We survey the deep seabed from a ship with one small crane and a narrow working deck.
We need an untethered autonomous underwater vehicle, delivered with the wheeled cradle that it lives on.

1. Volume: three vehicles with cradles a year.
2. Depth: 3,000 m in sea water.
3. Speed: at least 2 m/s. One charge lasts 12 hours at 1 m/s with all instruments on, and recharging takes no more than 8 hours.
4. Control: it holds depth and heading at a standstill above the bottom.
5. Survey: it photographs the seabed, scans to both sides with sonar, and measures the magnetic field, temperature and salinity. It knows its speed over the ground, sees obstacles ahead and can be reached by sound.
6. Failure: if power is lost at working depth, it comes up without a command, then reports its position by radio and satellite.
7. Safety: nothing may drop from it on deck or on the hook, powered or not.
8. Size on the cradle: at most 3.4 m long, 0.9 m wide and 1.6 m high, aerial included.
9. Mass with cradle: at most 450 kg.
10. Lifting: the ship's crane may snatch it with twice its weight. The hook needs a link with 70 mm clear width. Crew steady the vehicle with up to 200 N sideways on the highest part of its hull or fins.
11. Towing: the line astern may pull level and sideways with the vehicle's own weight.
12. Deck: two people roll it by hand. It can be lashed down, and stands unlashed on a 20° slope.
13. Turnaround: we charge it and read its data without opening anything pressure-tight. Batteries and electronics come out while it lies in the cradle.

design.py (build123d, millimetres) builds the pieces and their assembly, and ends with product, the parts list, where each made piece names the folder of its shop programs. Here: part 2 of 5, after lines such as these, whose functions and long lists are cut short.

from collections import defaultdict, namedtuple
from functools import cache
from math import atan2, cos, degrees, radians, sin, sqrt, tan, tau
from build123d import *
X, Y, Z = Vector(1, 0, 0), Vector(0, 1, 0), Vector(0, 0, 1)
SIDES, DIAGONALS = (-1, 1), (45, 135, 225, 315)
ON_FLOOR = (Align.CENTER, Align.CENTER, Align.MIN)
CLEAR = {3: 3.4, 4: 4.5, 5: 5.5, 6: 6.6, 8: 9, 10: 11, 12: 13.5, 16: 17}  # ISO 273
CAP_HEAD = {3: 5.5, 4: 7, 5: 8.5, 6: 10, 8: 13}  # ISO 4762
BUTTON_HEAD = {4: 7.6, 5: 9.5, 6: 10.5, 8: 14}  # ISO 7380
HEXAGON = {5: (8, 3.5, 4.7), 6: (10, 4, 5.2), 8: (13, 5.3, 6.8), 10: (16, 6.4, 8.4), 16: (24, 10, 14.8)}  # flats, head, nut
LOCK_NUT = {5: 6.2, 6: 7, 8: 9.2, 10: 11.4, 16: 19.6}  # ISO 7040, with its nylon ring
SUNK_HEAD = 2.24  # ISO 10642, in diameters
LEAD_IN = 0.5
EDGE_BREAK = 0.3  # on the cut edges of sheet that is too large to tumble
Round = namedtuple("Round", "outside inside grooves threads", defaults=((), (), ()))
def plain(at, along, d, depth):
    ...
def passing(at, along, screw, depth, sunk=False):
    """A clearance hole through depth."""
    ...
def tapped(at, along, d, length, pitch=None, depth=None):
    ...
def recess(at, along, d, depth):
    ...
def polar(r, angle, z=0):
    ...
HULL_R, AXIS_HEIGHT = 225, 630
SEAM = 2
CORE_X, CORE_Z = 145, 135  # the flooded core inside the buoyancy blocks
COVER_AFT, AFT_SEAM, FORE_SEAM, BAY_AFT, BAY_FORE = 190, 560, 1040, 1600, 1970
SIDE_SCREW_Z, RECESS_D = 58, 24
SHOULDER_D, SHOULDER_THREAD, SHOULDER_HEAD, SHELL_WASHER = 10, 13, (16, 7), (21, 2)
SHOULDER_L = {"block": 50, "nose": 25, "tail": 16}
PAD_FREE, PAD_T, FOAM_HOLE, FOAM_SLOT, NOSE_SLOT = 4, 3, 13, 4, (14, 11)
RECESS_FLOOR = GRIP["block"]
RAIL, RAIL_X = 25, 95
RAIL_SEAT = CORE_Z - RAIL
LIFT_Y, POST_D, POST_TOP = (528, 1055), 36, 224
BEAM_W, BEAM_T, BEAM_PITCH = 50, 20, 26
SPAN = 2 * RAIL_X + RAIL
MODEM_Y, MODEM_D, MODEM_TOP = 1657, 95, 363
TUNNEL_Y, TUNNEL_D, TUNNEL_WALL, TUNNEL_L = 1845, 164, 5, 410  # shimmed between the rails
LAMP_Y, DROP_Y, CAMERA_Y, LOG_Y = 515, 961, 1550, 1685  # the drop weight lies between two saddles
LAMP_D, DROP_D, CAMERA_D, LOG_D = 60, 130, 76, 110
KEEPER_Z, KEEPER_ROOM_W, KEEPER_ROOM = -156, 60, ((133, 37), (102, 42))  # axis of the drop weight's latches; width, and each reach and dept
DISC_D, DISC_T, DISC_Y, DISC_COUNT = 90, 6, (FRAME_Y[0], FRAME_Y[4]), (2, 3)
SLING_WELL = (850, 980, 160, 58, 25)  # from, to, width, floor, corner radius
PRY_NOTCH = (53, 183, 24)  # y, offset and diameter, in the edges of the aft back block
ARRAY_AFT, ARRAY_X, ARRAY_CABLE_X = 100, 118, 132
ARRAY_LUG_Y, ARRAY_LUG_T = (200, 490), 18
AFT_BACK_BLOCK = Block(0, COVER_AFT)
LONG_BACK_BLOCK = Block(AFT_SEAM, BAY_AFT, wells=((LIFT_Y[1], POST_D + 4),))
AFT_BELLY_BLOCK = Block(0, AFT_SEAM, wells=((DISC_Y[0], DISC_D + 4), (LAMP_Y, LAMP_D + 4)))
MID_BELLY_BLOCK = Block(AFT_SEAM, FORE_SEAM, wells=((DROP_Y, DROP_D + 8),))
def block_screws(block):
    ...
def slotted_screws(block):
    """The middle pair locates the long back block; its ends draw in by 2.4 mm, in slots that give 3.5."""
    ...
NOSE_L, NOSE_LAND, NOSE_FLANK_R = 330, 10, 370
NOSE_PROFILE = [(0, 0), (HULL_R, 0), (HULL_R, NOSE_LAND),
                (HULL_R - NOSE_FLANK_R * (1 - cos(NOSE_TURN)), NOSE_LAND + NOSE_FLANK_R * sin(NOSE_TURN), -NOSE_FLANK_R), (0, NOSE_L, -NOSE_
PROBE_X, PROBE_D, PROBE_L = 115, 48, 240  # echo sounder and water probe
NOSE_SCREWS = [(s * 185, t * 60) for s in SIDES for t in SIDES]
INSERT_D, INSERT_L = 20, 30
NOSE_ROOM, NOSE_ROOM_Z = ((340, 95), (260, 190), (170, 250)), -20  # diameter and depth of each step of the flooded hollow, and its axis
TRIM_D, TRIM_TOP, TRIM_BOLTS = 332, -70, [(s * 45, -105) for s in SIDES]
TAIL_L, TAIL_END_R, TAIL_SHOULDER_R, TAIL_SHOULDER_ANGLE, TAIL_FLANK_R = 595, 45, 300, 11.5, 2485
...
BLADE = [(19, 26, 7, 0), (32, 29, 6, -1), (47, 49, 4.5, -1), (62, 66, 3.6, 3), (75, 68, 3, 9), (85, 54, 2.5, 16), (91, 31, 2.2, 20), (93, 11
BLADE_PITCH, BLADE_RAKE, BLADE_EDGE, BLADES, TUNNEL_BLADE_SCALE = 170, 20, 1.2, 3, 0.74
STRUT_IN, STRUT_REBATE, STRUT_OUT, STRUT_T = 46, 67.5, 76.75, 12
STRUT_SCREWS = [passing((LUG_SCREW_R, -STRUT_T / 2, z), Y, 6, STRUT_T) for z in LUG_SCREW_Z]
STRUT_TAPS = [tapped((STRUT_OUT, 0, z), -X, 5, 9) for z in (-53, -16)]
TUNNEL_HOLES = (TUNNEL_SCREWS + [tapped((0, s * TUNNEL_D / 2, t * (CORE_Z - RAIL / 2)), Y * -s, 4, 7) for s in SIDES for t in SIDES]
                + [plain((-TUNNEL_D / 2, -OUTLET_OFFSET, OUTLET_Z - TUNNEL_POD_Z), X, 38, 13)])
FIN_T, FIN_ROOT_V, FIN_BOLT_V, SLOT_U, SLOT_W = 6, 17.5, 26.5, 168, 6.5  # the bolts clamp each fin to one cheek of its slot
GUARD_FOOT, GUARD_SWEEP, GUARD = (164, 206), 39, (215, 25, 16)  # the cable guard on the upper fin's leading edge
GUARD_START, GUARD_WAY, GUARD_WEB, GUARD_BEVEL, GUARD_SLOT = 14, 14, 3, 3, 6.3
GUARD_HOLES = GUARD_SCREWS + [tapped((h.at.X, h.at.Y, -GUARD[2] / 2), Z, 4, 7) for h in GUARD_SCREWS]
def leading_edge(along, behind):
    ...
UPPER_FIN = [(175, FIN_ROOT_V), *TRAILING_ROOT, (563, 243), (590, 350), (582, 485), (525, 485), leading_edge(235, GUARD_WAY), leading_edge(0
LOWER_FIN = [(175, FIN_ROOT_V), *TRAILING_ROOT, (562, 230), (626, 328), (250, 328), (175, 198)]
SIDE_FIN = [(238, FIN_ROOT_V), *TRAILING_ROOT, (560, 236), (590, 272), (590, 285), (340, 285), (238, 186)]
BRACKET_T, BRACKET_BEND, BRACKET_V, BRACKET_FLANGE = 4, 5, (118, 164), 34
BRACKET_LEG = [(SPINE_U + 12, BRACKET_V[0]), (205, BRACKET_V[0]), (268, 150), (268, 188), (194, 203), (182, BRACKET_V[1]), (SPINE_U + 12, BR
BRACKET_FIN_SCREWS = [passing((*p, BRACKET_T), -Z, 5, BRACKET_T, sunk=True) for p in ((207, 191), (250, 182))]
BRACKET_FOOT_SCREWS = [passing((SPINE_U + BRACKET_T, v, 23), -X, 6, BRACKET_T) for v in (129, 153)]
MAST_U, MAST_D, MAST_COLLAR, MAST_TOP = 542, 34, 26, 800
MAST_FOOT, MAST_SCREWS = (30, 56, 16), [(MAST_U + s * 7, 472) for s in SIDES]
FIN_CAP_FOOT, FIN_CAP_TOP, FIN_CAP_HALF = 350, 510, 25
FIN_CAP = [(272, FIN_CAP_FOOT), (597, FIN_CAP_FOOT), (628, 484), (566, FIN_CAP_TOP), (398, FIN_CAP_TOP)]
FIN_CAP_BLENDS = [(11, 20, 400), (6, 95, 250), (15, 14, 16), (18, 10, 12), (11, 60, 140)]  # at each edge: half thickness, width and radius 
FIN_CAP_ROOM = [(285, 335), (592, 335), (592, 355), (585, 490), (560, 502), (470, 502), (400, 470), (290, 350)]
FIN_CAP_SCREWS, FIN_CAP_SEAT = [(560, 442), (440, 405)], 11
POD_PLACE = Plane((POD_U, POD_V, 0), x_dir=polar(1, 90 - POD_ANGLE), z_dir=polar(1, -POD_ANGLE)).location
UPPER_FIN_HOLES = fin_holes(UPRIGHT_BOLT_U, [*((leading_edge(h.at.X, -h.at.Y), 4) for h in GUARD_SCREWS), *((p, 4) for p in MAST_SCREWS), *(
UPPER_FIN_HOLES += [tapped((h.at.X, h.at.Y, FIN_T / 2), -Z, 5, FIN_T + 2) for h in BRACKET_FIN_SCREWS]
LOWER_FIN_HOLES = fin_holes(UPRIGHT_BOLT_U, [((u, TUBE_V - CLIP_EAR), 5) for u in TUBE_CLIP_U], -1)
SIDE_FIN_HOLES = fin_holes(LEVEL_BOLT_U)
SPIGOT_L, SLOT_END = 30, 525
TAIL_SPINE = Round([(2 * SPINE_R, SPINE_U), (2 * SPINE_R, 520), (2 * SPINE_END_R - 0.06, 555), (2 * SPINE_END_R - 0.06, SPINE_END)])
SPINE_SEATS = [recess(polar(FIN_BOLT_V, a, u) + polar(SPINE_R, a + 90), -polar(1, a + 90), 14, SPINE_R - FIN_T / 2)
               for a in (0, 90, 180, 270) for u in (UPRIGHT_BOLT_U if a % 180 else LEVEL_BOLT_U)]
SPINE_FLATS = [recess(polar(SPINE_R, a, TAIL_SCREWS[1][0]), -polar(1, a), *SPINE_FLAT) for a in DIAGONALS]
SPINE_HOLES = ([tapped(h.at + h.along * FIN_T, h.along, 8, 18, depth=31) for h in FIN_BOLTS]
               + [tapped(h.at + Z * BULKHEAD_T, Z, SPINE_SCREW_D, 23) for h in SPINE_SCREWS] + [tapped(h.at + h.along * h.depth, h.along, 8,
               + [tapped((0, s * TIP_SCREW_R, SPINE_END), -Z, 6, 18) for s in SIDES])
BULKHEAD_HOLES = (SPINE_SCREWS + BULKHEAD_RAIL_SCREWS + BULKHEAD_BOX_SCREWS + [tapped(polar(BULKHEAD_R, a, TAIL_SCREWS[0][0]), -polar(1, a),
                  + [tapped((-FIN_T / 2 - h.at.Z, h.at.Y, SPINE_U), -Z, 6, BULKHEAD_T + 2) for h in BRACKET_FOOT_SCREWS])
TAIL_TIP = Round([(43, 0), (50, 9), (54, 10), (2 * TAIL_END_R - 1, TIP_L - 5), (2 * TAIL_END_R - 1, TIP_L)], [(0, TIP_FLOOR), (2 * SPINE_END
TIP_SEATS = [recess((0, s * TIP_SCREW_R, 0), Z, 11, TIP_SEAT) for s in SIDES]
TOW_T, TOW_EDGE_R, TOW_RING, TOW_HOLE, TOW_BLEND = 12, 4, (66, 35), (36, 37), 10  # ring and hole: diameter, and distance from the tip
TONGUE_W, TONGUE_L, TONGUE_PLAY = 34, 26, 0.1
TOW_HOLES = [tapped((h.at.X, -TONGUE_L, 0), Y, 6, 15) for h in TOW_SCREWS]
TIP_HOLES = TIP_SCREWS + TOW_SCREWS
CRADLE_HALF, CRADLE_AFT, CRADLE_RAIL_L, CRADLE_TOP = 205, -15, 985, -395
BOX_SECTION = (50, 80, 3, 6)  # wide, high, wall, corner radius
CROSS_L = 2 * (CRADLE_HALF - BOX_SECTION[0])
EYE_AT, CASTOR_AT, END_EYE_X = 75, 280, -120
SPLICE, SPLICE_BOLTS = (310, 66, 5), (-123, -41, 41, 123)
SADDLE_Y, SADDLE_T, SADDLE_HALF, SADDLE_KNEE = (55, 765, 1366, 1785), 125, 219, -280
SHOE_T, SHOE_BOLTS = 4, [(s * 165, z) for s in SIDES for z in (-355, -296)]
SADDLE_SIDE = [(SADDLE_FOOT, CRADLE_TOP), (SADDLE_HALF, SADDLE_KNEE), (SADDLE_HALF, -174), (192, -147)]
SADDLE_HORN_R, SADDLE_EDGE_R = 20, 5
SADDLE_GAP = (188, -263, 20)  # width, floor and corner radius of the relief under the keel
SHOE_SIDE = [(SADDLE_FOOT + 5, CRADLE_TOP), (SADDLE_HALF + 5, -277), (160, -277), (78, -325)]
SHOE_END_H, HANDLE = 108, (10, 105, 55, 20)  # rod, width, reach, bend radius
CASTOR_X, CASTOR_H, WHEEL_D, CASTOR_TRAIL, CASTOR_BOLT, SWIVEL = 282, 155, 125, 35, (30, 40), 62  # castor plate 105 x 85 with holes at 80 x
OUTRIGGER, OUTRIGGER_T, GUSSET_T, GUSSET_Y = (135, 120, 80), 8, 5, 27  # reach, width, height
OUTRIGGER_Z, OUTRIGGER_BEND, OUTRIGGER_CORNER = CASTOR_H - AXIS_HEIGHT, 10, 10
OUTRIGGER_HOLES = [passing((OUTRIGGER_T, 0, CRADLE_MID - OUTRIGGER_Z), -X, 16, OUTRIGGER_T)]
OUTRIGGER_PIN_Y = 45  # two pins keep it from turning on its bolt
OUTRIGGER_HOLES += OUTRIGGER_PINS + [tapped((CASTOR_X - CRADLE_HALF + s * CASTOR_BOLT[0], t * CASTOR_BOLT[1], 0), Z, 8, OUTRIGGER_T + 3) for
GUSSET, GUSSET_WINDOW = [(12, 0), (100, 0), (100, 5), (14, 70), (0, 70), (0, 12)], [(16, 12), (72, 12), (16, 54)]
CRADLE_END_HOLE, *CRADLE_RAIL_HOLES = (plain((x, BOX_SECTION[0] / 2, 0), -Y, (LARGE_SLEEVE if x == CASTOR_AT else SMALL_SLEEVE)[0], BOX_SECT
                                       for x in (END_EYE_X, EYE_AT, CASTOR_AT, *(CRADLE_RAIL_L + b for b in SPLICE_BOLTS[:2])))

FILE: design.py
RAIL_PIN_HOLES = [plain((CASTOR_AT + s * OUTRIGGER_PIN_Y, -BOX_SECTION[0] / 2, 0), Y, 10, 5) for s in SIDES]  # drilled from the same jig
# The hull stop stands on the fore saddle, in the mouth of the bow tunnel. On a 20 degree slope the hull leans on it with 1 kN, which pulls one of its screws with 1.7 kN
HULL_STOP, STOP_GRIP, STOP_SCREW_Y = (30, 110, 88, 20), 20, (-39, -14)  # width, length, height and bevel; the screws' places from the tunnel's axis
STOP_SCREWS = [passing((0, y, STOP_GRIP), -Z, 8, STOP_GRIP) for y in STOP_SCREW_Y]
SADDLE_HOLES = [passing((*p, SADDLE_T), -Z, 10, SADDLE_T) for p in SHOE_BOLTS]
SADDLE_HOLES += [tapped((0, SADDLE_GAP[1], SADDLE_Y[-1] + SADDLE_T / 2 - TUNNEL_Y - y), -Y, 8, 38) for y in STOP_SCREW_Y]  # in all four saddles, which stay alike
CROSS_VENT = plain((0, 0, -BOX_SECTION[1] / 2), Z, 6, 5)

# ---------------------------------------------------------------- Bought units
EYE_NECK = 11
LIFTING_EYE, LASHING_EYE = (16, 27, 34, 30, 11), (10, 65, 25, 20, 11)  # thread, shank, collar, ring radius, wire
SLEEVE = {"Probe": 12, "Signal": 16, "Power": 20}  # locking threads of the subsea plugs
ELBOWS, ELBOW_STUD, ELBOW_UNDERCUT = {"Signal": (12, 31, ELBOW_H), "Trunk": (14, 24, 26)}, {"Signal": 9, "Trunk": 22}, 3  # half width, reach, height; the stud, and its neck for the O-ring
OUTLET_H, PROBE_STUD, KEY_STEM, ELBOW_NECK = 18, 42, 16, 7.5
TAPE_BAND = [(340, 462), (440, 398), (620, 353), (630, 398), (455, 450), (385, 512)]
MANAGER_SCREWS = [passing((s * 42, -22, -30), Z, 4, 30) for s in SIDES]
CASTOR_SCREWS = [passing((s * CASTOR_BOLT[0], t * CASTOR_BOLT[1], -4), Z, 8, 4) for s in SIDES for t in SIDES]
UNIT_TAPS = {
    "Battery pack": [tapped(h.at + Z * 30, Z, 4, 7) for h in MANAGER_SCREWS],
    "Module": [tapped((0, 0, (MODULE[2] + s * MODULE_PITCH) / 2), -Y, 4, 9) for s in SIDES],
    "Hung": [tapped((s * UNIT_PITCH / 2, 0, 0), -Z, 5, 12) for s in SIDES],
    "Compensator": [tapped((0, s * 22, 0), Z, 6, 14) for s in SIDES],
    "Key switch": [tapped((s * RIB_SCREW[0], -20, RIB_SCREW[1] - HULL_R), Y, 5, 10) for s in SIDES],
    "Deck socket": [tapped((s * RIB_SCREW[0], 0, 0), Y, 5, 10) for s in SIDES],
    "Mast": [tapped((u - MAST_U, MAST_FOOT[2] / 2, v - FIN_CAP_TOP), -Y, 4, 5) for u, v in MAST_SCREWS],
}
STROBE_U, ACTION_CAMERA_U = 482, 400
ANODE_HOLE, POD_ANODE_HOLE = passing((0, 0, 20), -Z, 6, 20), passing((0, 0, POD_ANODE[1]), -Z, 4, POD_ANODE[1], sunk=True)
LINK, MASTER_LINK = (100, 46, 10), (190, 100, 18)  # length and width of the centre line, wire
LINK_PLACE = Pos(0, 0, POST_TOP + EYE_NECK + (LIFTING_EYE[4] + LINK[2]) / 2 + 0.2) * Rot(0, -4, 0) * Pos(-22, LINK[1] / 2, 0)
SHACKLE_PLACE = LINK_PLACE * Pos(10.8 - LINK[0] / 2, 0, 0) * Rot(0, -14, 0) * Plane((0, 0, 0), x_dir=-X, z_dir=Y).location
MASTER_LINK_PLACE = Pos(-500, 880, MASTER_LINK[2] / 2 - AXIS_HEIGHT) * Rot(0, 0, 12)
SLING_D, SLING_TIE_D = 26, 4
# Where each sling lies on the hull, and (x, y, z, spread of its two parts) on its way down
SLING_FALLS = [(585, [(-250, 590, -200, 4), (-258, 615, -420, 3), (-268, 660, -550, 2), (-305, 755, -612, 2), (-360, 830, -616, 4), (-425, 850, -600, 0)]),
               (1045, [(-252, 1025, -180, 9), (-290, 1020, -340, 20), (-340, 1020, -490, 18), (-378, 1010, -585, 8), (-428, 945, -600, 0)])]


def array_screws(side):
    return [passing((side * (SPAN / 2 + ARRAY_LUG_T), y, RAIL / 2 - CORE_Z), X * -side, 8, ARRAY_LUG_T) for y in ARRAY_LUG_Y]


# ================================================================ Sketches and features that many pieces share
def outline(points, plane=Plane.XY, corners=0):
    """A closed sketch; a third number is the radius of a clockwise arc that ends at its point."""
    with BuildSketch(plane) as sketch:
        with BuildLine():
            for a, b in zip(points, [*points[1:], points[0]]):
                RadiusArc(a[:2], b[:2], b[2]) if len(b) == 3 else Line(a[:2], b)
        make_face()
        if corners:
            fillet(sketch.vertices(), corners)
    return sketch.sketch


def both_sides(half):
    return [*half, *((-x, y) for x, y in reversed(half))]


def half_section(turned, lead_in=LEAD_IN):
    """(radius, z) round a turned piece, with a lead-in chamfer on each square edge."""
    outer = [(p[0] / 2, p[1], *(-r for r in p[2:])) for p in turned.outside]
    inner = [(d / 2, z) for d, z in reversed(turned.inside)] or [(0, outer[-1][1])] * bool(outer[-1][0])
    points = outer + inner
    if points[-1][1] != outer[0][1] and outer[0][0]:
        points.append((0, outer[0][1]))
    section = []
    for a, b, c in zip([points[-1], *points], points, [*points[1:], points[0]]):
        before, after = Vector(*b[:2]) - Vector(*a[:2]), Vector(*c[:2]) - Vector(*b[:2])
        if lead_in and b[0] > 4 and len(b) == len(c) == 2 and before.normalized().cross(after.normalized()).Z > 0.9999:
            size = min(lead_in, 0.4 * before.length, 0.4 * after.length)
            section += [tuple(Vector(*b) + way.normalized() * size)[:2] for way in (-before, after)]
        else:
            section.append(b)
    return section


def turn(turned, lead_in=LEAD_IN):
    revolve(outline(half_section(turned, lead_in), Plane.XZ), Axis.Z)
    for floor, mouth, start, end in turned.grooves:
        revolve(outline([(floor / 2, start), (mouth / 2, start), (mouth / 2, end), (floor / 2, end)], Plane.XZ), Axis.Z, mode=Mode.SUBTRACT)


def drill(holes):
    tools = []
    for h in holes:
        r = h.d / 2
        wall = h.tap / 2 or r
        mouth = [(h.sink / 2, 0), (wall, h.sink / 2 - wall)] if h.sink else [(wall, 0)]
        if h.tap:
            mouth += [(wall, h.thread), (r, h.thread)]
        shape = outline([(0, 0), *mouth, (r, h.depth), (0, h.depth + (0 if h.flat else 0.6 * r))], Plane.XZ)
        tools.append(Plane(h.at, z_dir=h.along) * Solid.revolve(shape.face(), 360, Axis.Z))
    if tools:
        add(tools, mode=Mode.SUBTRACT)


def break_edges(piece, openings=()):
    """Chamfers a sheet's outline, and the openings that stay uncovered, on both faces."""
    faces = piece.faces().sort_by(SortBy.AREA)[-2:]
    rims = [f.outer_wire() for f in faces] + [f.inner_wires().sort_by_distance(h.at)[0] for f in faces for h in openings]
    chamfer([edge for rim in rims for edge in rim.edges()], EDGE_BREAK)


def ported_piece(turned, holes, port, kind):
    """A turned piece with an elbow's port."""
    seat = ring_seat(kind)
    with BuildPart() as piece:
        turn(turned)
        drill([*holes, port])
        revolve(outline([(0, 0), *seat, (0, seat[-1][1])], Plane(port.at, x_dir=Z, z_dir=Z.cross(port.along))), Axis(port.at, port.along), mode=Mode.SUBTRACT)
    return piece.part


def slab(x, y, z, mode=Mode.ADD):
    """A box between pairs of coordinates."""
    with Locations((x[0], y[0], z[0])):
        Box(x[1] - x[0], y[1] - y[0], z[1] - z[0], align=(Align.MIN,) * 3, mode=mode)


def rod(d, start, end, at=(0, 0), mode=Mode.ADD):
    with Locations((*at, start)):
        Cylinder(d / 2, end - start, align=ON_FLOOR, mode=mode)


def turned_piece(turned, holes=(), lead_in=LEAD_IN):
    with BuildPart() as piece:
        turn(turned, lead_in)
        drill(holes)
    return piece.part


def angle_section(length, height, t, r, plane):
    """Sheet bent up square, with its heel on the origin."""
    return outline([(length, 0), (length, t), (t + r, t), (t, t + r, r), (t, height), (0, height), (0, t + r), (t + r, 0, -t - r)], plane)


# ================================================================ Buoyancy blocks and covers
@cache
def make_block(block):
    with BuildPart() as piece:
        with BuildSketch(Plane.YZ.offset(block.aft + SEAM / 2)):
            with Locations((0, -block.base)):
                Circle(HULL_R)
            Rectangle(2 * block.half, HULL_R, align=(Align.CENTER, Align.MIN), mode=Mode.INTERSECT)
        extrude(amount=block.fore - block.aft - SEAM)
        for y, d in block.wells:
            rod(d, 0, HULL_R, (y, 0), Mode.SUBTRACT)
        drill([h for screw in block_screws(block) if screw not in slotted_screws(block) for h in (screw, recess(screw.at, Z, RECESS_D, HULL_R))])
        if block == LONG_BACK_BLOCK:
            for width, floor in ((FOAM_HOLE, 0), (RECESS_D, RECESS_FLOOR)):
                with BuildSketch(Plane.XY.offset(floor)):
                    with Locations(*[(h.at.X, h.at.Y) for h in slotted_screws(block)]):
                        SlotOverall(width + FOAM_SLOT, width)
                extrude(amount=HULL_R, mode=Mode.SUBTRACT)
            aft, fore, width, floor, corner = SLING_WELL
            with BuildSketch(Plane.XY.offset(floor)):
                with Locations(((aft + fore) / 2, 0)):
                    RectangleRounded(fore - aft, width, corner)
            extrude(amount=HULL_R, mode=Mode.SUBTRACT)
            with BuildSketch():  # room for the forward lifting beam
                with Locations((LIFT_Y[1], 0)):
                    RectangleRounded(BEAM_W + 10, SPAN + 10, 12)
            extrude(amount=BEAM_T + 1, mode=Mode.SUBTRACT)
        if block == AFT_BACK_BLOCK:
            for s in SIDES:
                rod(PRY_NOTCH[2], 0, HULL_R, (PRY_NOTCH[0], s * PRY_NOTCH[1]), Mode.SUBTRACT)
        if block == MID_BELLY_BLOCK:  # room for the depth latches
            for reach, depth in KEEPER_ROOM:
                with BuildSketch():
                    with Locations((DROP_Y, 0)):
                        RectangleRounded(KEEPER_ROOM_W, 2 * reach, 12)
                extrude(amount=depth, mode=Mode.SUBTRACT)
        if block == AFT_BELLY_BLOCK:  # rebates for the side-scan arrays
            with BuildSketch():
                with Locations(*[(ARRAY_AFT - 14, s * (ARRAY_X + 49)) for s in SIDES]):
                    RectangleRounded(AFT_SEAM, 100, 12, align=(Align.MIN, Align.CENTER))
            extrude(amount=HULL_R, mode=Mode.SUBTRACT)
    return piece.part


@cache
def make_nose():
    with BuildPart() as piece:
        revolve(outline(NOSE_PROFILE, Plane.YZ), Axis.Z)
        for s in SIDES:
            rod(PROBE_D + 2, 0, NOSE_L, (s * PROBE_X, 0), Mode.SUBTRACT)
        for d, depth in NOSE_ROOM:
            rod(d, 0, depth, (0, NOSE_ROOM_Z), Mode.SUBTRACT)
        drill([plain((*p, 0), Z, INSERT_D + 0.2, INSERT_L + 1) for p in NOSE_SCREWS])
    return piece.part


def tail_screws():
    way = (Y + Z).normalized()
    return [plain(X * u + way * v, -way, FOAM_HOLE, 50) for u, v in TAIL_SCREWS]


@cache
def make_tail_block(over_bracket=False):
    with BuildPart() as piece:
        revolve(outline([*TAIL_SKIN, (TAIL_L - 1, 0), (0, 0)]), Axis.X, 90)
        revolve(outline([*TAIL_ROOM, (TAIL_L - 1, 0), (0, 0)]), Axis.X, 90, mode=Mode.SUBTRACT)
        slab((SEAM / 2, TAIL_L), (TAIL_GAP, HULL_R), (TAIL_GAP, HULL_R), Mode.INTERSECT)
        drill([h for screw in tail_screws() for h in (screw, recess(screw.at, -screw.along, RECESS_D, 50))])
        if over_bracket:
            slab(BRACKET_POCKET[:2], (0, HULL_R), (0, BRACKET_POCKET[2]), Mode.SUBTRACT)
        else:
            slab(CABLE_NOTCH[:2], (0, HULL_R), (0, CABLE_NOTCH[2]), Mode.SUBTRACT)
            slab(CABLE_NOTCH[:2], (0, CABLE_NOTCH[2]), (0, HULL_R), Mode.SUBTRACT)
    return piece.part


def fin_cap_body(side, grow=0):
    """Half of the cap, blended down to each edge of its outline."""
    with BuildPart() as body:
        slab((200, 700), (300, 550), sorted((0, side * 50)))
        for a, b, (edge, width, radius) in zip(FIN_CAP, [*FIN_CAP[1:], FIN_CAP[0]], FIN_CAP_BLENDS):
            inward = Z.cross(Vector(b) - Vector(a)).normalized()
            plane = Plane(Vector(a), x_dir=inward, z_dir=inward.cross(Z * side))
            section = outline([(-grow, -1), (-grow, edge + grow), (width - grow, FIN_CAP_HALF + grow, radius), (600, FIN_CAP_HALF + grow), (600, -1)], plane)
            extrude(section, amount=600, both=True, mode=Mode.INTERSECT)
    return body.part


def fin_cap_pockets():
    """(outline, depth) for the fin and antenna lead, the cable guard and the mast's foot, which the halves grip"""
    guard = [leading_edge(*p) for p in ((150, GUARD[1] + 1), (GUARD[0] + 5, GUARD[1] + 1), (GUARD[0] + 5, -1), (150, -1))]
    foot = [(MAST_U + s * 16, v) for s, v in ((-1, 449), (1, 449), (1, 525), (-1, 525))]
    return [(outline(FIN_CAP_ROOM, corners=4), FIN_T / 2), (outline(guard, corners=4), GUARD[2] / 2 + 0.5), (outline(foot, corners=4), MAST_FOOT[2] / 2)]


@cache
def make_fin_cap(side):
    with BuildPart() as piece:
        add(fin_cap_body(1))
        for pocket, depth in fin_cap_pockets():
            extrude(pocket, amount=depth, dir=Z, mode=Mode.SUBTRACT)
        drill([h for p in FIN_CAP_SCREWS for h in (passing((*p, FIN_CAP_SEAT), -Z, 6, FIN_CAP_SEAT), recess((*p, FIN_CAP_SEAT), Z, 16, 20))])
        if side < 0:
            mirror(about=Plane.XY, mode=Mode.REPLACE)
    return piece.part


def make_side_filler(length):
    with BuildPart() as piece:
        slab((FILLER_X, CORE_X), FILLER_Z, (0, length))
        rod(HOUSING_D + 2 * FILLER_PLAY, 0, length, mode=Mode.SUBTRACT)
    return piece.part


def make_top_filler(length):
    return drilled_bar(centred(2 * RAIL_X - RAIL - 2 * FILLER_PLAY), centred(length - 2 * TOP_FILLER_TRAVEL), (0, CORE_Z - FILLER_Z[1] - FILLER_PLAY), [])


def make_side_slab():
    return drilled_bar(centred(SLAB_Y[1] - SLAB_Y[0]), centred(LANE_Z - FILLER_Z[0]), (0, CORE_X - SLAB_X), [])


def make_gap_filler():
    return drilled_bar((FILLER_PLAY, SLAB_X), GAP_FILLER_Z, (0, GAP_FILLER_Y[1] - GAP_FILLER_Y[0]), [])


def make_bow_filler():
    with BuildPart() as piece:
        rod(2 * (HULL_R - PANEL_T), 0, BOW_FILLER_L)
        slab((BOW_FILLER_X, HULL_R), BOW_FILLER_Z, (0, BOW_FILLER_L), Mode.INTERSECT)
    return piece.part


def make_cover_filler(ends, tongue=False):
    length = ends[1] - ends[0]
    with BuildPart() as piece:
        rod(2 * (HULL_R - COVER_T) - FILLER_PLAY, 0, length)
        slab(centred(330), (CORE_Z, HULL_R), (0, length), Mode.INTERSECT)
        if tongue:  # it reaches down between the rails
            half = RAIL_X - RAIL / 2 - FILLER_PLAY
            extrude(outline([(half, CORE_Z), (half - 12, CORE_Z - 12, -12), (half - 12, FILLER_Z[1]), (12 - half, FILLER_Z[1]), (12 - half, CORE_Z - 12), (-half, CORE_Z, -12),
                             (-half, CORE_Z + 5), (half, CORE_Z + 5)]), amount=length, dir=Z)
    return piece.part


def rolled_sheet(t, angle, aft, fore, holes):
    with BuildPart() as piece:
        with BuildSketch(Plane.YZ.rotated((0, -angle, 0))):
            with Locations((aft + SEAM / 2, HULL_R)):
                Rectangle(fore - aft - SEAM, t, align=(Align.MIN, Align.MAX))
        revolve(axis=Axis.Y, revolution_arc=2 * angle)
        drill(holes)
    return piece.part


def make_top_cover():
    """Slotted for the lifting post: raised 4 mm, it slides aft from under the eye."""
    with BuildPart() as piece:
        add(rolled_sheet(COVER_T, COVER_ANGLE, COVER_AFT, AFT_SEAM, [*COVER_SCREWS, KEY_HOLE, POST_HOLE]))
        break_edges(piece, [KEY_HOLE])  # the slot is brushed with the rest, and drawn square
        slab(centred(POST_HOLE.d), (LIFT_Y[0], AFT_SEAM), (CORE_Z, HULL_R + 1), Mode.SUBTRACT)
    return piece.part


def make_bay_panel():
    with BuildPart() as piece:
        add(rolled_sheet(PANEL_T, PANEL_ANGLE, BAY_AFT, BAY_FORE, PANEL_SCREWS))
        break_edges(piece)
    return piece.part


# ================================================================ Frame
def make_cross_frame():
    inner, outer = RAIL_X - RAIL / 2, RAIL_X + RAIL / 2
    arm = [(-outer, RAIL_SEAT), (0.3 - inner, RAIL_SEAT), (0.3 - inner, CORE_Z), (inner, CORE_Z), (inner, MOUTH + 2), (inner - 6, MOUTH), (15, MOUTH)]
    seat = [(0, SEAT_R), (-SEAT_R, 0, -SEAT_R), (0, -SEAT_R, -SEAT_R)]
    back = [(-outer - 0.3, -RAIL_SEAT), (-outer - 0.3, -CORE_Z), (-CORE_X, -CORE_Z), (-CORE_X, LANE_Z), (-outer, LANE_Z)]
    with BuildPart() as piece:
        extrude(outline([*arm, *seat, *((x, -y) for x, y in arm[:0:-1]), *back]), amount=FRAME_T, dir=Z)
        with BuildSketch():  # notches for cables
            with Locations(*[(-NOTCH_X, s * CORE_Z) for s in SIDES]):
                RectangleRounded(22, 2 * (CORE_Z - NOTCH_Z), 8)
        extrude(amount=FRAME_T, mode=Mode.SUBTRACT)
        drill(FRAME_HOLES)
    return piece.part


def make_clamp_jaw():
    rail, edge, top = SPAN / 2, MOUTH - 0.7, CORE_Z - 1
    upper = [(JAW_TIP, edge), (rail, edge), (rail, top), (rail + JAW_EAR, top), (rail + JAW_EAR, JAW_SHOULDER), (CORE_X, JAW_SHOULDER)]
    with BuildPart() as piece:
        extrude(outline([*upper, *((x, -y) for x, y in reversed(upper))]), amount=FRAME_T, dir=Z)
        rod(2 * SEAT_R, 0, FRAME_T, mode=Mode.SUBTRACT)
        drill(JAW_HOLES)
    return piece.part


def make_locator():
    return drilled_bar((-LOCATOR_X - LOCATOR[0], -LOCATOR_X), centred(LOCATOR[1]), (FRAME_T, FRAME_T + LOCATOR[2]), [*LOCATOR_SCREWS, DOWEL_HOLE])


def make_keeper_lug():
    return drilled_bar((0, KEEPER_LUG[0]), centred(KEEPER_LUG[1]), KEEPER_LUG_Z, KEEPER_LUG_HOLES)


def bow_outline():
    with BuildSketch() as sketch:
        Circle(HULL_R - PANEL_T)
        Rectangle(2 * HULL_R, 2 * CORE_Z, mode=Mode.INTERSECT)
        with GridLocations(2 * RAIL_X, 2 * CORE_Z, 2, 2):
            Rectangle(RAIL + 0.6, 2 * RAIL, mode=Mode.SUBTRACT)
    return sketch.sketch


def make_bay_frame():
    with BuildPart() as piece:
        extrude(bow_outline(), amount=BAY_FRAME_T)
        with BuildSketch():
            RectangleRounded(240, 156, 30)
            Circle(HOUSING_D / 2 + 11)  # a hand reaches the forward plugs through it
        extrude(amount=BAY_FRAME_T, mode=Mode.SUBTRACT)
        drill(BAY_FRAME_HOLES)
    return piece.part


def make_nose_frame():
    with BuildPart() as piece:
        extrude(bow_outline(), amount=FRAME_T)
        rod(40, 0, FRAME_T, mode=Mode.SUBTRACT)
        for s in SIDES:
            rod(CLEAR[16], 0, FRAME_T, (s * PROBE_X, 0), Mode.SUBTRACT)
        with BuildSketch():  # the nose's inserts draw in by 0.9 mm along these, and 0.3 across
            with Locations(*NOSE_SCREWS):
                SlotOverall(*NOSE_SLOT)
        extrude(amount=FRAME_T, mode=Mode.SUBTRACT)
        drill(NOSE_FRAME_HOLES)
    return piece.part


def drilled_bar(x, y, z, holes):
    with BuildPart() as piece:
        slab(x, y, z)
        drill(holes)
    return piece.part


def centred(size):
    return -size / 2, size / 2


def make_rail(upper, side):
    return drilled_bar((-BULKHEAD_U, BAY_FORE), centred(RAIL), centred(RAIL), rail_holes(upper, side))


def make_lifting_beam():
    return drilled_bar(centred(SPAN), centred(BEAM_W), (0, BEAM_T), BEAM_HOLES)


def make_back_bar():
    return drilled_bar(centred(BACK_BAR_L), centred(RAIL), centred(RAIL), BACK_BAR_HOLES)


def make_trim_plate(t):
    with BuildPart() as piece:
        with BuildSketch() as sketch:
            with Locations((0, NOSE_ROOM_Z)):
                Circle(TRIM_D / 2)
            with Locations((0, TRIM_TOP)):
                Rectangle(TRIM_D, HULL_R, align=(Align.CENTER, Align.MAX), mode=Mode.INTERSECT)
            fillet(sketch.vertices(), 5)
            with Locations(*TRIM_BOLTS):
                Circle(CLEAR[10] / 2, mode=Mode.SUBTRACT)
        extrude(amount=t)
    return piece.part


def make_trim_disc():
    return ring(CLEAR[10], DISC_D, DISC_T)


def make_lifting_post():
    return turned_piece(LIFTING_POST, POST_HOLES)


def make_drop_weight():
    with BuildPart() as piece:
        turn(DROP_WEIGHT)
        for s in SIDES:
            slab(centred(DROP_D), sorted((s * DROP_FLATS / 2, s * DROP_D)), (-DROP_RIM - 1, 0), Mode.SUBTRACT)
        drill([*DROP_SEATS, EJECTOR_POCKET, *DROP_HOLES])
    return piece.part


def make_magnet_foil():
    return turned_piece(Round([(MAGNET_D, 0), (MAGNET_D, MAGNET_FOIL)]), lead_in=0)


def make_latch_barrel():
    return turned_piece(LATCH_BARREL, LATCH_BARREL_HOLES)


def make_latch_plunger():
    return turned_piece(LATCH_PLUNGER, [PLUNGER_POCKET])


def make_release_spring():
    return ring(RELEASE_SPRING_D - 2 * RELEASE_SPRING_WIRE, RELEASE_SPRING_D, RELEASE_SPRING_L)


def make_sensor_plate():
    with BuildPart() as piece:
        with BuildSketch():
            RectangleRounded(SPAN, PLATE_W, 8)
            Circle(13, mode=Mode.SUBTRACT)
        extrude(amount=PLATE_T)
        drill(PLATE_RAIL_SCREWS + PLATE_UNIT_SCREWS)
    return piece.part

def make_cover_rib():
    with BuildPart() as piece:
        with BuildSketch():
            Circle(HULL_R - COVER_T)
            with Locations((0, CORE_Z)):
                Rectangle(350, HULL_R, align=(Align.CENTER, Align.MIN), mode=Mode.INTERSECT)
            with Locations(*[(s * 55, 175) for s in SIDES]):
                Circle(24, mode=Mode.SUBTRACT)
        extrude(amount=RIB_T)
        drill(RIB_HOLES)
    return piece.part


def make_tail_bulkhead():
    with BuildPart() as piece:
        with BuildSketch(Plane.XY.offset(BULKHEAD_U)):
            Circle(BULKHEAD_R)
            with PolarLocations(BOX_PORT_R, 4, 45):
                Circle(14, mode=Mode.SUBTRACT)
            with Locations(*[polar(122, a) for a in BULKHEAD_WINDOWS]):
                Circle(25, mode=Mode.SUBTRACT)
            with PolarLocations(BULKHEAD_R, 2, 90):
                RectangleRounded(2 * BULKHEAD_NOTCH, 20, 8, mode=Mode.SUBTRACT)
        extrude(amount=BULKHEAD_T)
        drill(BULKHEAD_HOLES)
    return piece.part


def make_tail_spine():
    with BuildPart() as piece:
        turn(TAIL_SPINE)
        with BuildSketch(*[Plane(polar(FIN_ROOT_V, a, SLOT_U), x_dir=Z, z_dir=polar(1, a)) for a in (0, 90, 180, 270)]):
            with Locations((0, FIN_T / 2)):
                SlotOverall(SLOT_END - SLOT_U, SLOT_W, align=(Align.MIN, Align.MAX))
        extrude(amount=SPINE_R, mode=Mode.SUBTRACT)
        drill(SPINE_SEATS + SPINE_FLATS)
        drill(SPINE_HOLES)
    return piece.part


def make_tail_tip():
    with BuildPart() as piece:
        turn(TAIL_TIP)
        with BuildSketch():
            RectangleRounded(TONGUE_W + TONGUE_PLAY, TOW_T + TONGUE_PLAY, TOW_EDGE_R)
        extrude(amount=TONGUE_L, mode=Mode.SUBTRACT)
        drill(TIP_SEATS + TIP_HOLES)
    return piece.part


def towing_eye_outline():
    with BuildSketch() as sketch:
        with Locations((0, TOW_RING[1])):
            Circle(TOW_RING[0] / 2)
        Rectangle(TONGUE_W, 2 * TONGUE_L)
        fillet(sketch.vertices().filter_by(lambda v: 0 < v.Y < TONGUE_L), TOW_BLEND)
        with Locations((0, TOW_HOLE[1])):
            Circle(TOW_HOLE[0] / 2, mode=Mode.SUBTRACT)
    return sketch.sketch


def make_towing_eye():
    with BuildPart() as piece:
        extrude(towing_eye_outline(), amount=TOW_T / 2, both=True)
        fillet(piece.edges().filter_by(Plane.XY).filter_by(lambda e: e.center().Y > 1 - TONGUE_L), TOW_EDGE_R)
        drill(TOW_HOLES)
    return piece.part


# ================================================================ Fins
def fin(points, holes):
    # The edges are rounded by hand before anodising; they are drawn square
    r = POD_D / 2 + 0.5
    stem = [(8, POD_TIP - 2, 47), (8, STEM_END - STROKE_OUT - 2), (-8, STEM_END - STROKE_OUT - 2), (-8, POD_TIP - 2)]
    seat = [(r, 80), (r, ELBOW_Z - 13), *stem, (-r, ELBOW_Z - 13, 47), (-69, ELBOW_Z - 13), (-69, ELBOW_Z + 33), (-r, ELBOW_Z + 33), (-r, 80)]
    with BuildPart() as piece:
        extrude(outline(points, corners=3), amount=FIN_T / 2, both=True)
        extrude(outline(seat, Plane(POD_PLACE * Rot(90, 0, 0))), amount=FIN_T, both=True, mode=Mode.SUBTRACT)
        drill(holes)
    return piece.part


def make_upper_fin():
    return fin(UPPER_FIN, UPPER_FIN_HOLES)


def make_lower_fin():
    return fin(LOWER_FIN, LOWER_FIN_HOLES)


def make_side_fin():
    return fin(SIDE_FIN, SIDE_FIN_HOLES)


def make_fin_bracket():
    with BuildPart() as piece:
        heel = Plane((SPINE_U, BRACKET_V[0], 0), x_dir=X, z_dir=-Y)
        extrude(angle_section(12, BRACKET_FLANGE, BRACKET_T, BRACKET_BEND, heel), amount=BRACKET_V[1] - BRACKET_V[0], dir=Y)
        extrude(outline(BRACKET_LEG), amount=BRACKET_T, dir=Z)
        drill(BRACKET_FIN_SCREWS + BRACKET_FOOT_SCREWS)
    return piece.part


def make_cable_guard():
    with BuildPart() as piece:
        slab((GUARD_START, GUARD[0]), (-GUARD[1], 0), centred(GUARD[2]))
        chamfer(piece.edges().filter_by(Axis.X).group_by(Axis.Y)[-1], GUARD_BEVEL)
        slab((0, GUARD[0]), (-GUARD[1], -GUARD_WEB), centred(GUARD_SLOT), Mode.SUBTRACT)
        drill(GUARD_HOLES)
    return piece.part


# ================================================================ Thrusters
def make_pod_tube():
    return ported_piece(POD_TUBE, [ELBOW_SEAT], POD_PORT, "Signal")


def make_pod_lug():
    """Its face at -y lies on the fin."""
    high, thick, length = LUG
    bevel = thick * tan(radians(LUG_BEVEL))
    with BuildPart() as piece:
        extrude(outline([(-thick / 2, 0), (thick / 2, bevel), (thick / 2, length - bevel), (-thick / 2, length)], Plane.YZ), amount=high, dir=X)
        drill(LUG_HOLES)
    return piece.part


def make_rear_carrier():
    return turned_piece(REAR_CARRIER, CARRIER_HOLES)


def make_rear_cone():
    return turned_piece(REAR_CONE, [VALVE_SEAT, *CONE_HOLES])


def make_bearing_retainer():
    return turned_piece(RETAINER, RETAINER_HOLES)


def make_front_carrier():
    return turned_piece(FRONT_CARRIER, FRONT_CARRIER_HOLES)


def make_vented_cap():
    return turned_piece(VENTED_CAP, CAP_VENTS)


def make_piston():
    with BuildPart() as piece:
        turn(PISTON)
        with BuildSketch(Plane.XY.offset(SPRING_SEAT + SPRING_L)):  # the spring's seat
            Circle((SPRING_D + 1) / 2)
            Circle(PISTON_HUB / 2, mode=Mode.SUBTRACT)
        extrude(amount=-PISTON_L, mode=Mode.SUBTRACT)
        drill([PISTON_SCREW])
    return piece.part


def make_piston_stem():
    return turned_piece(PISTON_STEM, STEM_HOLES)


def make_slip_washer():
    return turned_piece(SLIP_WASHER, lead_in=0)


def make_board_insulator():
    with BuildPart() as piece:
        with BuildSketch():
            Circle(DRIVER_D / 2)
            Circle(LEAD_R - 0.5, mode=Mode.SUBTRACT)
            with PolarLocations(LEAD_R, 2, 90):
                Circle(5, mode=Mode.SUBTRACT)
            with Locations(*DRIVER_HOLES):
                Circle(1.6, mode=Mode.SUBTRACT)
        extrude(amount=WASHER_T)
    return piece.part


def make_piston_spring():
    return ring(SPRING_D - 2 * SPRING_WIRE, SPRING_D, SPRING_L)


def make_shaft():
    return turned_piece(SHAFT, [DRIVE_PIN_HOLE, SHAFT_END_HOLE])


def make_spinner():
    return turned_piece(SPINNER, lead_in=0)


@cache
def make_propeller(hand, size=1):
    with BuildPart() as blade:
        for r, chord, thickness, skew in BLADE:
            pitch_angle = atan2(BLADE_PITCH, tau * max(r, HUB_D / 2 + 3))
            along = Vector(0, hand * cos(pitch_angle), sin(pitch_angle))
            middle = Vector(r * size, 0, (HUB_Z + SPINNER_Z) / 2 + (r * size - HUB_D / 2) * tan(radians(BLADE_RAKE)))
            with BuildSketch(Plane(middle + along * skew * size, x_dir=along, z_dir=X)):
                with BuildLine():
                    for s in SIDES:
                        x, y = s * chord * size / 2, s * BLADE_EDGE / 2
                        ThreePointArc((x, y), (0, s * thickness / 2), (-x, y))
                        Line((-x, y), (-x, -y))
                make_face()
        loft()
    with BuildPart() as piece:
        rod(HUB_D, HUB_Z, SPINNER_Z)
        with PolarLocations(0, BLADES, 60):
            add(blade.part)
        rod(SHAFT_D + HUB_PLAY, HUB_Z, SPINNER_Z, mode=Mode.SUBTRACT)
        slab(centred(25), centred(PIN_D + HUB_PLAY), (HUB_Z, PIN_Z + PIN_D / 2 + HUB_PLAY), Mode.SUBTRACT)  # for the drive pin
    return piece.part


def make_tunnel():
    with BuildPart() as piece:
        Cylinder(TUNNEL_D / 2, TUNNEL_L, rotation=(0, 0, 45))
        Cylinder(TUNNEL_D / 2 - TUNNEL_WALL, TUNNEL_L, rotation=(0, 0, 45), mode=Mode.SUBTRACT)
        chamfer(piece.edges().filter_by(GeomType.CIRCLE), LEAD_IN)
        drill(TUNNEL_HOLES)
    return piece.part


def make_tunnel_strut():
    with BuildPart() as piece:
        slab((STRUT_IN, STRUT_OUT), centred(STRUT_T), (LUG_Z, LUG_Z + LUG[2]))
        slab((0, STRUT_REBATE), (FIN_T / 2, STRUT_T), (LUG_Z, 0), Mode.SUBTRACT)
        drill(STRUT_SCREWS + STRUT_TAPS)
    return piece.part


# ================================================================ Housings and boards
def make_pressure_tube(length):
    return turned_piece(pressure_tube(length), tube_holes(length))


def make_blank_cap():
    return turned_piece(BLANK_CAP, CAP_SCREWS + JACKING_HOLES)


def make_connector_cap():
    return turned_piece(END_CAP, CONNECTOR_CAP_HOLES)


def make_battery_cap():
    return turned_piece(END_CAP, BATTERY_CAP_HOLES)


def make_pack_spacer():
    return turned_piece(PACK_SPACER, lead_in=0)


def make_pack_plate():
    with BuildPart() as piece:
        turn(PACK_PLATE)
        with BuildSketch():
            RectangleRounded(*PACK_WINDOW)
        extrude(amount=RACK_RING_T, mode=Mode.SUBTRACT)
        drill(PACK_PLATE_HOLES)
    return piece.part


def make_rack():
    """A tray: its sides stiffen it, and its ends are screwed to the cap and to a ring in the bore."""
    with BuildPart() as piece:
        slab((RACK_T + RACK_BEND, RACK_L - RACK_T - RACK_BEND), centred(RACK_W - 2 * (RACK_T + RACK_BEND)), (0, RACK_T))
        for s in SIDES:
            end, side = Plane((RACK_L / 2 * (1 - s), 0, 0), x_dir=X * s, z_dir=Y * -s), Plane((RACK_L / 2, -s * RACK_W / 2, 0), x_dir=Y * s, z_dir=X * s)
            extrude(angle_section(RACK_RELIEF, RACK_FLANGE, RACK_T, RACK_BEND, end), amount=RACK_END_W / 2, both=True)
            extrude(angle_section(RACK_RELIEF, RACK_SIDE, RACK_T, RACK_BEND, side), amount=RACK_L / 2 - RACK_RELIEF, both=True)
        with BuildSketch():
            for middle, length, width in RACK_WINDOWS:
                with Locations((middle, 0)):
                    RectangleRounded(length, width, 6)
        extrude(amount=RACK_T, mode=Mode.SUBTRACT)
        drill(RACK_HOLES + RACK_DOWELS)
    return piece.part


def make_rack_ring():
    return turned_piece(RACK_RING, RACK_RING_SCREWS)


def make_junction_box():
    return ported_piece(JUNCTION_BOX, [TRUNK_SEAT, *BOX_HOLES], TRUNK_PORT, "Trunk")


def make_box_lid():
    return turned_piece(BOX_LID, LID_HOLES)


def make_driver_board():
    with BuildPart() as piece:
        with BuildSketch():
            Circle(DRIVER_D / 2)
            with PolarLocations(LEAD_R + 5, 2, 90):
                SlotOverall(20, 10, mode=Mode.SUBTRACT)
            with Locations(*DRIVER_HOLES):
                Circle(1.6, mode=Mode.SUBTRACT)
        extrude(amount=BOARD_T)
    return piece.part


def make_junction_board():
    with BuildPart() as piece:
        with BuildSketch():
            Circle(BOX_BOARD_D / 2)
            with Locations(*BOX_BOARD_HOLES):
                Circle(1.6, mode=Mode.SUBTRACT)
            with Locations(*[(x, TRUNK_HEADER_Y + PEG_AHEAD) for x in HEADER_PEGS[1]]):
                Circle(PEG_D / 2, mode=Mode.SUBTRACT)
        extrude(amount=BOARD_T)
    return piece.part


def make_power_board():
    with BuildPart() as piece:
        with BuildSketch():
            RectangleRounded(*POWER_BOARD, 3)
            with Locations(*POWER_BOARD_HOLES):
                Circle(1.6, mode=Mode.SUBTRACT)
            with Locations(*[(port[0] + x, POWER_HEADER_Y + PEG_AHEAD) for port, pegs in zip(PORTS, HEADER_PEGS) for x in pegs]):
                Circle(PEG_D / 2, mode=Mode.SUBTRACT)
        extrude(amount=BOARD_T)
    return piece.part


# ================================================================ Cradle
def box_member(start, end, mitres=(0, 0), holes=()):
    """Box section along x; a mitre leaves the side at -y long."""
    wide, high, wall, corner = BOX_SECTION
    with BuildPart() as piece:
        with BuildSketch(Plane.YZ.offset(start)):
            RectangleRounded(wide, high, corner)
            RectangleRounded(wide - 2 * wall, high - 2 * wall, corner - wall, mode=Mode.SUBTRACT)
        extrude(amount=end - start)
        plan = [(start - mitres[0], -wide / 2 - 1), (end + mitres[1], -wide / 2 - 1), (end - mitres[1] * (wide + 1), wide / 2 + 1), (start + mitres[0] * (wide + 1), wide / 2 + 1)]
        extrude(outline(plan), amount=high, both=True, mode=Mode.INTERSECT)
        drill(holes)
    return piece.part


def make_cradle_rail():
    return box_member(0, CRADLE_RAIL_L, (1, 0), CRADLE_RAIL_HOLES + RAIL_PIN_HOLES)


def make_cradle_end():
    return box_member(-CRADLE_HALF, CRADLE_HALF, (1, 1), [CRADLE_END_HOLE])


def make_cross_member():
    return box_member(*centred(CROSS_L), holes=[CROSS_VENT])


def make_sleeve(d, wall):
    return ring(d - 2 * wall, d, BOX_SECTION[0])


def make_splice_plate():
    with BuildPart() as piece:
        with BuildSketch():
            RectangleRounded(*SPLICE[:2], 8)
            with Locations(*[(x, 0) for x in SPLICE_BOLTS]):
                Circle(CLEAR[10] / 2, mode=Mode.SUBTRACT)
        extrude(amount=SPLICE[2])
        break_edges(piece)
    return piece.part


def saddle_outline():
    with BuildSketch() as sketch:
        add(outline(both_sides(SADDLE_SIDE)))
        fillet(sketch.vertices().filter_by(lambda v: v.Y > SADDLE_KNEE + 1), SADDLE_HORN_R)
        Circle(HULL_R, mode=Mode.SUBTRACT)
        RectangleRounded(SADDLE_GAP[0], -2 * SADDLE_GAP[1], SADDLE_GAP[2], mode=Mode.SUBTRACT)
    return sketch.sketch


def make_saddle():
    with BuildPart() as piece:
        extrude(saddle_outline(), amount=SADDLE_T, dir=Z)
        fillet(piece.edges().filter_by(Plane.XY), SADDLE_EDGE_R)
        drill(SADDLE_HOLES)
    return piece.part


def make_hull_stop():
    """Its sloping ends lead the bow tunnel over it."""
    wide, long, high, bevel = HULL_STOP
    with BuildPart() as piece:
        extrude(outline(both_sides([(long / 2, 0), (long / 2, high - bevel), (long / 2 - bevel, high)]), Plane.YZ), amount=wide / 2, both=True)
        drill([hole for h in STOP_SCREWS for hole in (h, recess(h.at, Z, 15, high))])
    return piece.part


def make_shoe_cheek():
    with BuildPart() as piece:
        extrude(outline(both_sides(SHOE_SIDE), corners=2), amount=SHOE_T, dir=Z)
        for p in SHOE_BOLTS:
            rod(CLEAR[8], 0, SHOE_T, p, Mode.SUBTRACT)
        break_edges(piece)
    return piece.part


def make_shoe_end():
    return drilled_bar(centred(SADDLE_T), (1, SHOE_END_H), (0, SHOE_T), [])


def make_handle():
    d, width, reach, bend = HANDLE
    with BuildPart() as piece:
        with BuildLine():
            FilletPolyline((-width / 2, 0, 0), (-width / 2, 0, reach), (width / 2, 0, reach), (width / 2, 0, 0), radius=bend)
        with BuildSketch():
            with Locations((-width / 2, 0)):
                Circle(d / 2)
        sweep()
    return piece.part


def make_outrigger():
    with BuildPart() as piece:
        extrude(angle_section(OUTRIGGER[0], OUTRIGGER[2], OUTRIGGER_T, OUTRIGGER_BEND, Plane.XZ), amount=OUTRIGGER[1] / 2, both=True)
        fillet(piece.edges().filter_by(Axis.Z).group_by(Axis.X)[-1] + piece.edges().filter_by(Axis.X).group_by(Axis.Z)[-1], OUTRIGGER_CORNER)
        drill(OUTRIGGER_HOLES)
    return piece.part


def make_gusset():
    with BuildPart() as piece:
        extrude(outline(GUSSET), amount=GUSSET_T / 2, both=True)
        extrude(outline(GUSSET_WINDOW, corners=4), amount=GUSSET_T, both=True, mode=Mode.SUBTRACT)
    return piece.part


# ================================================================ Bought parts and units
def ring(bore, outside, width):
    return turned_piece(Round([(outside, 0), (outside, width)], [(bore, 0), (bore, width)]), lead_in=0)


def hexagon(flats, start, end, mode=Mode.ADD):
    extrude(outline([tuple(polar(flats / sqrt(3), a))[:2] for a in range(0, 360, 60)], Plane.XY.offset(start)), amount=end - start, dir=Z, mode=mode)


def make_screw(kind, d, length):
    shank = [(d - 1, -length), (d, 0.5 - length)]
    with BuildPart() as piece:
        if kind == "Bolt":
            turn(Round([*shank, (d, 0)]), 0)
            hexagon(HEXAGON[d][0], 0, HEXAGON[d][1])
        else:
            if kind == "Sunk screw":
                head = [(d, (1 - SUNK_HEAD) * d / 2), (SUNK_HEAD * d, 0)]
            elif kind == "Button screw":
                head = [(d, 0), (BUTTON_HEAD[d], 0), (BUTTON_HEAD[d], 0.1 * d), (0.8 * d, 0.55 * d, d)]
            else:
                head = [(d, 0), (CAP_HEAD[d], 0), (CAP_HEAD[d], d)]
            turn(Round(shank + head), 0)
            hexagon(0.62 * d, head[-1][1] - 0.4 * d, head[-1][1], Mode.SUBTRACT)
    return piece.part


def make_shell_screw(kind):
    """ISO 7379, with a captive wide washer."""
    (washer, t), (head, high) = SHELL_WASHER, SHOULDER_HEAD
    seat = t - SHOULDER_L[kind]
    tip = seat - SHOULDER_THREAD
    with BuildPart() as piece:
        turn(Round([(7, tip), (8, tip + 0.5), (8, seat), (SHOULDER_D, seat), (SHOULDER_D, 0), (washer, 0), (washer, t), (head, t), (head, t + high)]), 0)
        hexagon(5, t + high / 2, t + high, Mode.SUBTRACT)
    return piece.part


def make_nut(d):
    with BuildPart() as piece:
        hexagon(HEXAGON[d][0], 0, HEXAGON[d][2])
        rod(0.85 * HEXAGON[d][0], 0, LOCK_NUT[d])
        rod(d, 0, LOCK_NUT[d], mode=Mode.SUBTRACT)
    return piece.part


def make_pin(d, start, end):
    return turned_piece(Round([(d - 0.6, start), (d, start + 0.3), (d, end - 0.3), (d - 0.6, end)]))


def make_o_ring(bore, cord):
    with BuildPart() as piece:
        Torus((bore + cord) / 2, cord / 2)
    return piece.part


def make_shaft_clip():
    with BuildPart() as piece:
        add(ring(9, 18.5, 1.1))
        slab((0, 10), centred(7.6), (0, 2), Mode.SUBTRACT)
    return piece.part


def make_board_spacer(stud):
    with BuildPart() as piece:
        hexagon(5.5, 0, BOARD_SPACER)
        rod(3, -stud, 0)
        rod(3, 2, BOARD_SPACER, mode=Mode.SUBTRACT)
    return piece.part


def make_tie_mount():
    with BuildPart() as piece:
        slab(centred(14), centred(8), (0, TIE_MOUNT_H))
        slab(centred(7), centred(8), (1.5, 4), Mode.SUBTRACT)
        rod(5, -9, 0)
    return piece.part


def make_eye_bolt(d, shank, collar, ring_r, wire):
    with BuildPart() as piece:
        turn(Round([(d, -shank), (d, 0), (collar, 0), (collar, 5), (wire + 3, EYE_NECK + 2)]), 0)
        with Locations((0, 0, EYE_NECK + ring_r)):
            Torus(ring_r, wire / 2, rotation=(90, 0, 0))
    return piece.part


def make_link(length, width, wire):
    """An oblong ring, by the sizes of its centre line."""
    with BuildPart() as piece:
        with BuildSketch(mode=Mode.PRIVATE) as middle:
            SlotOverall(length, width)
        with BuildSketch(Plane.YZ):
            with Locations((width / 2, 0)):
                Circle(wire / 2)
        sweep(path=middle.wire())
    return piece.part


def make_shackle():
    with BuildPart() as piece:
        with BuildLine():
            Line((42, 14), (14, 14))
            ThreePointArc((14, 14), (0, 0), (14, -14))
            Line((14, -14), (42, -14))
        with BuildSketch(Plane.YZ.offset(42)):
            with Locations((14, 0)):
                Circle(4.5)
        sweep()
        with Locations((46, 14), (46, -14)):
            Cylinder(10, 10, rotation=(90, 0, 0))
        with Locations((46, 6)):
            Cylinder(5, 54, rotation=(90, 0, 0))
        with Locations((46, 35)):
            Cylinder(8, 6)
    return piece.part


def make_stator():
    front, rear = STATOR_Z
    return turned_piece(Round([(72, front), (72, front + 10), (STATOR_D - 0.06, front + 10), (STATOR_D - 0.06, rear - 10), (72, rear - 10), (72, rear)],
                              [(40, front), (40, front + 10), (STATOR_BORE, front + 10), (STATOR_BORE, rear - 10), (40, rear - 10), (40, rear)]))


def make_rotor():
    return ring(15.05, ROTOR_D, STATOR_Z[1] - STATOR_Z[0] - 2)

def make_seal_head():
    coils = [(16, 21, z, z + 1.5) for z in range(-19, -7, 3)]
    return turned_piece(Round([(22, -26), (22, -20), (20, -20), (20, -7), (22, -7), (22, -2), (18, -2), (18, 0)], [(SHAFT_D - 0.04, -26), (SHAFT_D - 0.04, 0)], coils), lead_in=0)


def make_diaphragm():
    """Its convolution rolls between the piston's skirt and the cap's bore."""
    t, skirt, wall, flange = DIAPHRAGM_T, PISTON_D / 2, PISTON_BORE / 2, DIAPHRAGM_Z - DIAPHRAGM_T
    fold, r, rim, bead = PISTON_Z - 3, (wall - skirt) / 2, BEAD_D / 2, BEAD_W / 2
    proud = (BEAD_H - BEAD_GROOVE_H) / 2  # the bead has a crown toward the tube and one toward the washer
    crown, top = BEAD_FLOOR - proud, DIAPHRAGM_Z + proud
    wet = [(0, PISTON_Z), (skirt, PISTON_Z), (skirt, fold), (skirt + r, fold - r, -r), (wall, fold, -r), (wall, flange),
           (rim - BEAD_W, flange), (rim - BEAD_W, crown + bead), (rim - bead, crown, -bead), (rim, crown + bead, -bead)]
    oiled = [(rim, top - bead), (rim - bead - sqrt(proud * (BEAD_W - proud)), DIAPHRAGM_Z, -bead),
             (wall - t, DIAPHRAGM_Z), (wall - t, fold), (skirt + r, fold - r + t, r - t), (skirt + t, fold, r - t), (skirt + t, PISTON_Z + t), (0, PISTON_Z + t)]
    with BuildPart() as piece:
        revolve(outline(wet + oiled, Plane.XZ), Axis.Z)
    return piece.part


def make_elbow(kind):
    """Its adjustable stud (SAE J1926) is turned to point the right way; the lock nut's washer then presses the O-ring into the port's taper."""
    half, reach, top = ELBOWS[kind]
    with BuildPart() as piece:
        slab((1 - half, reach), (-half, half), (ELBOW_NECK, top))
        fillet(piece.edges().filter_by(Axis.Z), 4)
        d = PORT[kind][0]
        turn(Round([(d, -ELBOW_STUD[kind]), (d, ELBOW_NECK)], grooves=[(SEAL_PORT[kind].neck, d, -ELBOW_UNDERCUT, 0)]), 0)
    return piece.part


def make_socket(kind):
    with BuildPart() as piece:
        hexagon(PORT[kind][0] + 8, 0, 6)
        rod(PORT[kind][0], -STUD_L, 0)
        rod(SLEEVE[kind], 6, 20)
    return piece.part


def make_port_nut(kind):
    with BuildPart() as piece:
        hexagon(round(PORT[kind][0] + 6), 0, 6)
        rod(PORT[kind][0], 0, 6, mode=Mode.SUBTRACT)
    return piece.part


def make_port_plug(valve=False):
    with BuildPart() as piece:
        hexagon(19, 0, 7)
        rod(PORT["Signal"][0], -13, 0)
        if valve:
            rod(17, 7, 18)
    return piece.part


def make_deck_socket():
    """Its flange lies on a cover rib; the plug goes on from the side."""
    with BuildPart() as piece:
        slab(centred(40), (0, 30), centred(40))
        with Locations(Plane((20, 15, 0), z_dir=X)):
            rod(SLEEVE["Power"], 0, 20)
        drill(UNIT_TAPS["Deck socket"])
    return piece.part


def make_plug(kind):
    d = SLEEVE[kind]
    with BuildPart() as piece:
        turn(Round([(d + 6, 6), (d + 6, 28), (d, 30), (d - 5, PLUG_END)]))
        rod(d, 6, 22, mode=Mode.SUBTRACT)
    return piece.part


def make_battery_pack():
    length = 4 * PACK_LAYER
    with BuildPart() as piece:
        turn(Round([(PACK_BOSS_D, 0), (PACK_BOSS_D, 2), (PACK_D, 2), (PACK_D, length - 2), (PACK_BOSS_D, length - 2), (PACK_BOSS_D, length)],
                   grooves=[(PACK_D - 4, PACK_D, k * PACK_LAYER - 2, k * PACK_LAYER + 2) for k in (1, 2, 3)]))
        drill([passing(polar(TIE_R, a), Z, 6, length) for a in TIE_ANGLES] + UNIT_TAPS["Battery pack"])
    return piece.part


def cased_unit(x, y, z, holes=(), corner=3):
    with BuildPart() as piece:
        slab(x, y, z)
        fillet(piece.edges().filter_by(Axis.Z), corner)
        drill(holes)
    return piece.part


def make_battery_manager():
    return cased_unit(centred(100), (-40, -4), (-30, 0), MANAGER_SCREWS)


def make_module():
    return cased_unit(centred(MODULE[0]), (-MODULE[1], 0), (0, MODULE[2]), UNIT_TAPS["Module"])


def make_navigator():
    """A round hole in its foot places it on one dowel; a slot that points at that hole sets its heading on the other"""
    hole, slot = (h._replace(d=h.d + NAVIGATOR_PLAY) for h in NAVIGATOR_DOWELS)
    with BuildPart() as piece:
        add(make_module())
        drill([hole._replace(sink=hole.d + 2 * LEAD_IN)])
        with BuildSketch(Plane(slot.at, x_dir=slot.at - hole.at, z_dir=slot.along)):
            SlotCenterToCenter(NAVIGATOR_SLOT, slot.d)
        extrude(amount=slot.depth, mode=Mode.SUBTRACT)
        chamfer(piece.edges(Select.LAST).group_by(Axis.Y)[-1], LEAD_IN)
    return piece.part


def hung_unit(profile, outlet=True):
    """A round subsea unit that hangs from a sensor plate, its cable outlet standing through it."""
    with BuildPart() as piece:
        turn(Round(profile))
        if outlet:
            slab(centred(16), centred(16), (0, OUTLET_H + 7))
        drill(UNIT_TAPS["Hung"])
    return piece.part


def make_modem():
    tip = RAIL_SEAT - MODEM_TOP
    return hung_unit([(0, tip), (MODEM_D - 4, tip + 45, 46), (MODEM_D - 4, -138), (MODEM_D + 3, -137), (MODEM_D + 3, -132), (MODEM_D, -131), (MODEM_D, -30), (80, -28), (80, 0)])


def make_doppler_log():
    with BuildPart() as piece:
        add(hung_unit([(40, -112), (LOG_D, -94), (LOG_D, 0)]))
        with PolarLocations(36, 4, 45):  # four beams
            with Locations(Pos(0, 0, -103) * Rot(0, -27, 0)):
                Cylinder(15, 6)
    return piece.part


def make_camera():
    return hung_unit([(0, -112), (54, -100, 40), (CAMERA_D, -100), (CAMERA_D, 0)])


def make_lamp():
    return hung_unit([(LAMP_D, -110), (LAMP_D, -85), (LAMP_D - 4, -80), (LAMP_D - 4, 0)], outlet=False)


def make_release_magnet():
    return hung_unit([(MAGNET_D, -MAGNET_H), (MAGNET_D, 0)], outlet=False)


def make_sonar_array(side):
    with BuildPart() as piece:
        with BuildSketch(Plane.XZ.offset(-ARRAY_AFT)):
            Circle(HULL_R - 1)
            with Locations((side * (ARRAY_X + 29), -CORE_Z)):
                Rectangle(58, HULL_R, align=(Align.CENTER, Align.MAX), mode=Mode.INTERSECT)
        extrude(amount=AFT_SEAM - ARRAY_AFT - SEAM, dir=Y)
        for h in array_screws(side):
            slab(sorted((side * SPAN / 2, h.at.X)), (h.at.Y - 15, h.at.Y + 15), (-CORE_Z, -RAIL_SEAT))
        drill(array_screws(side))
    return piece.part
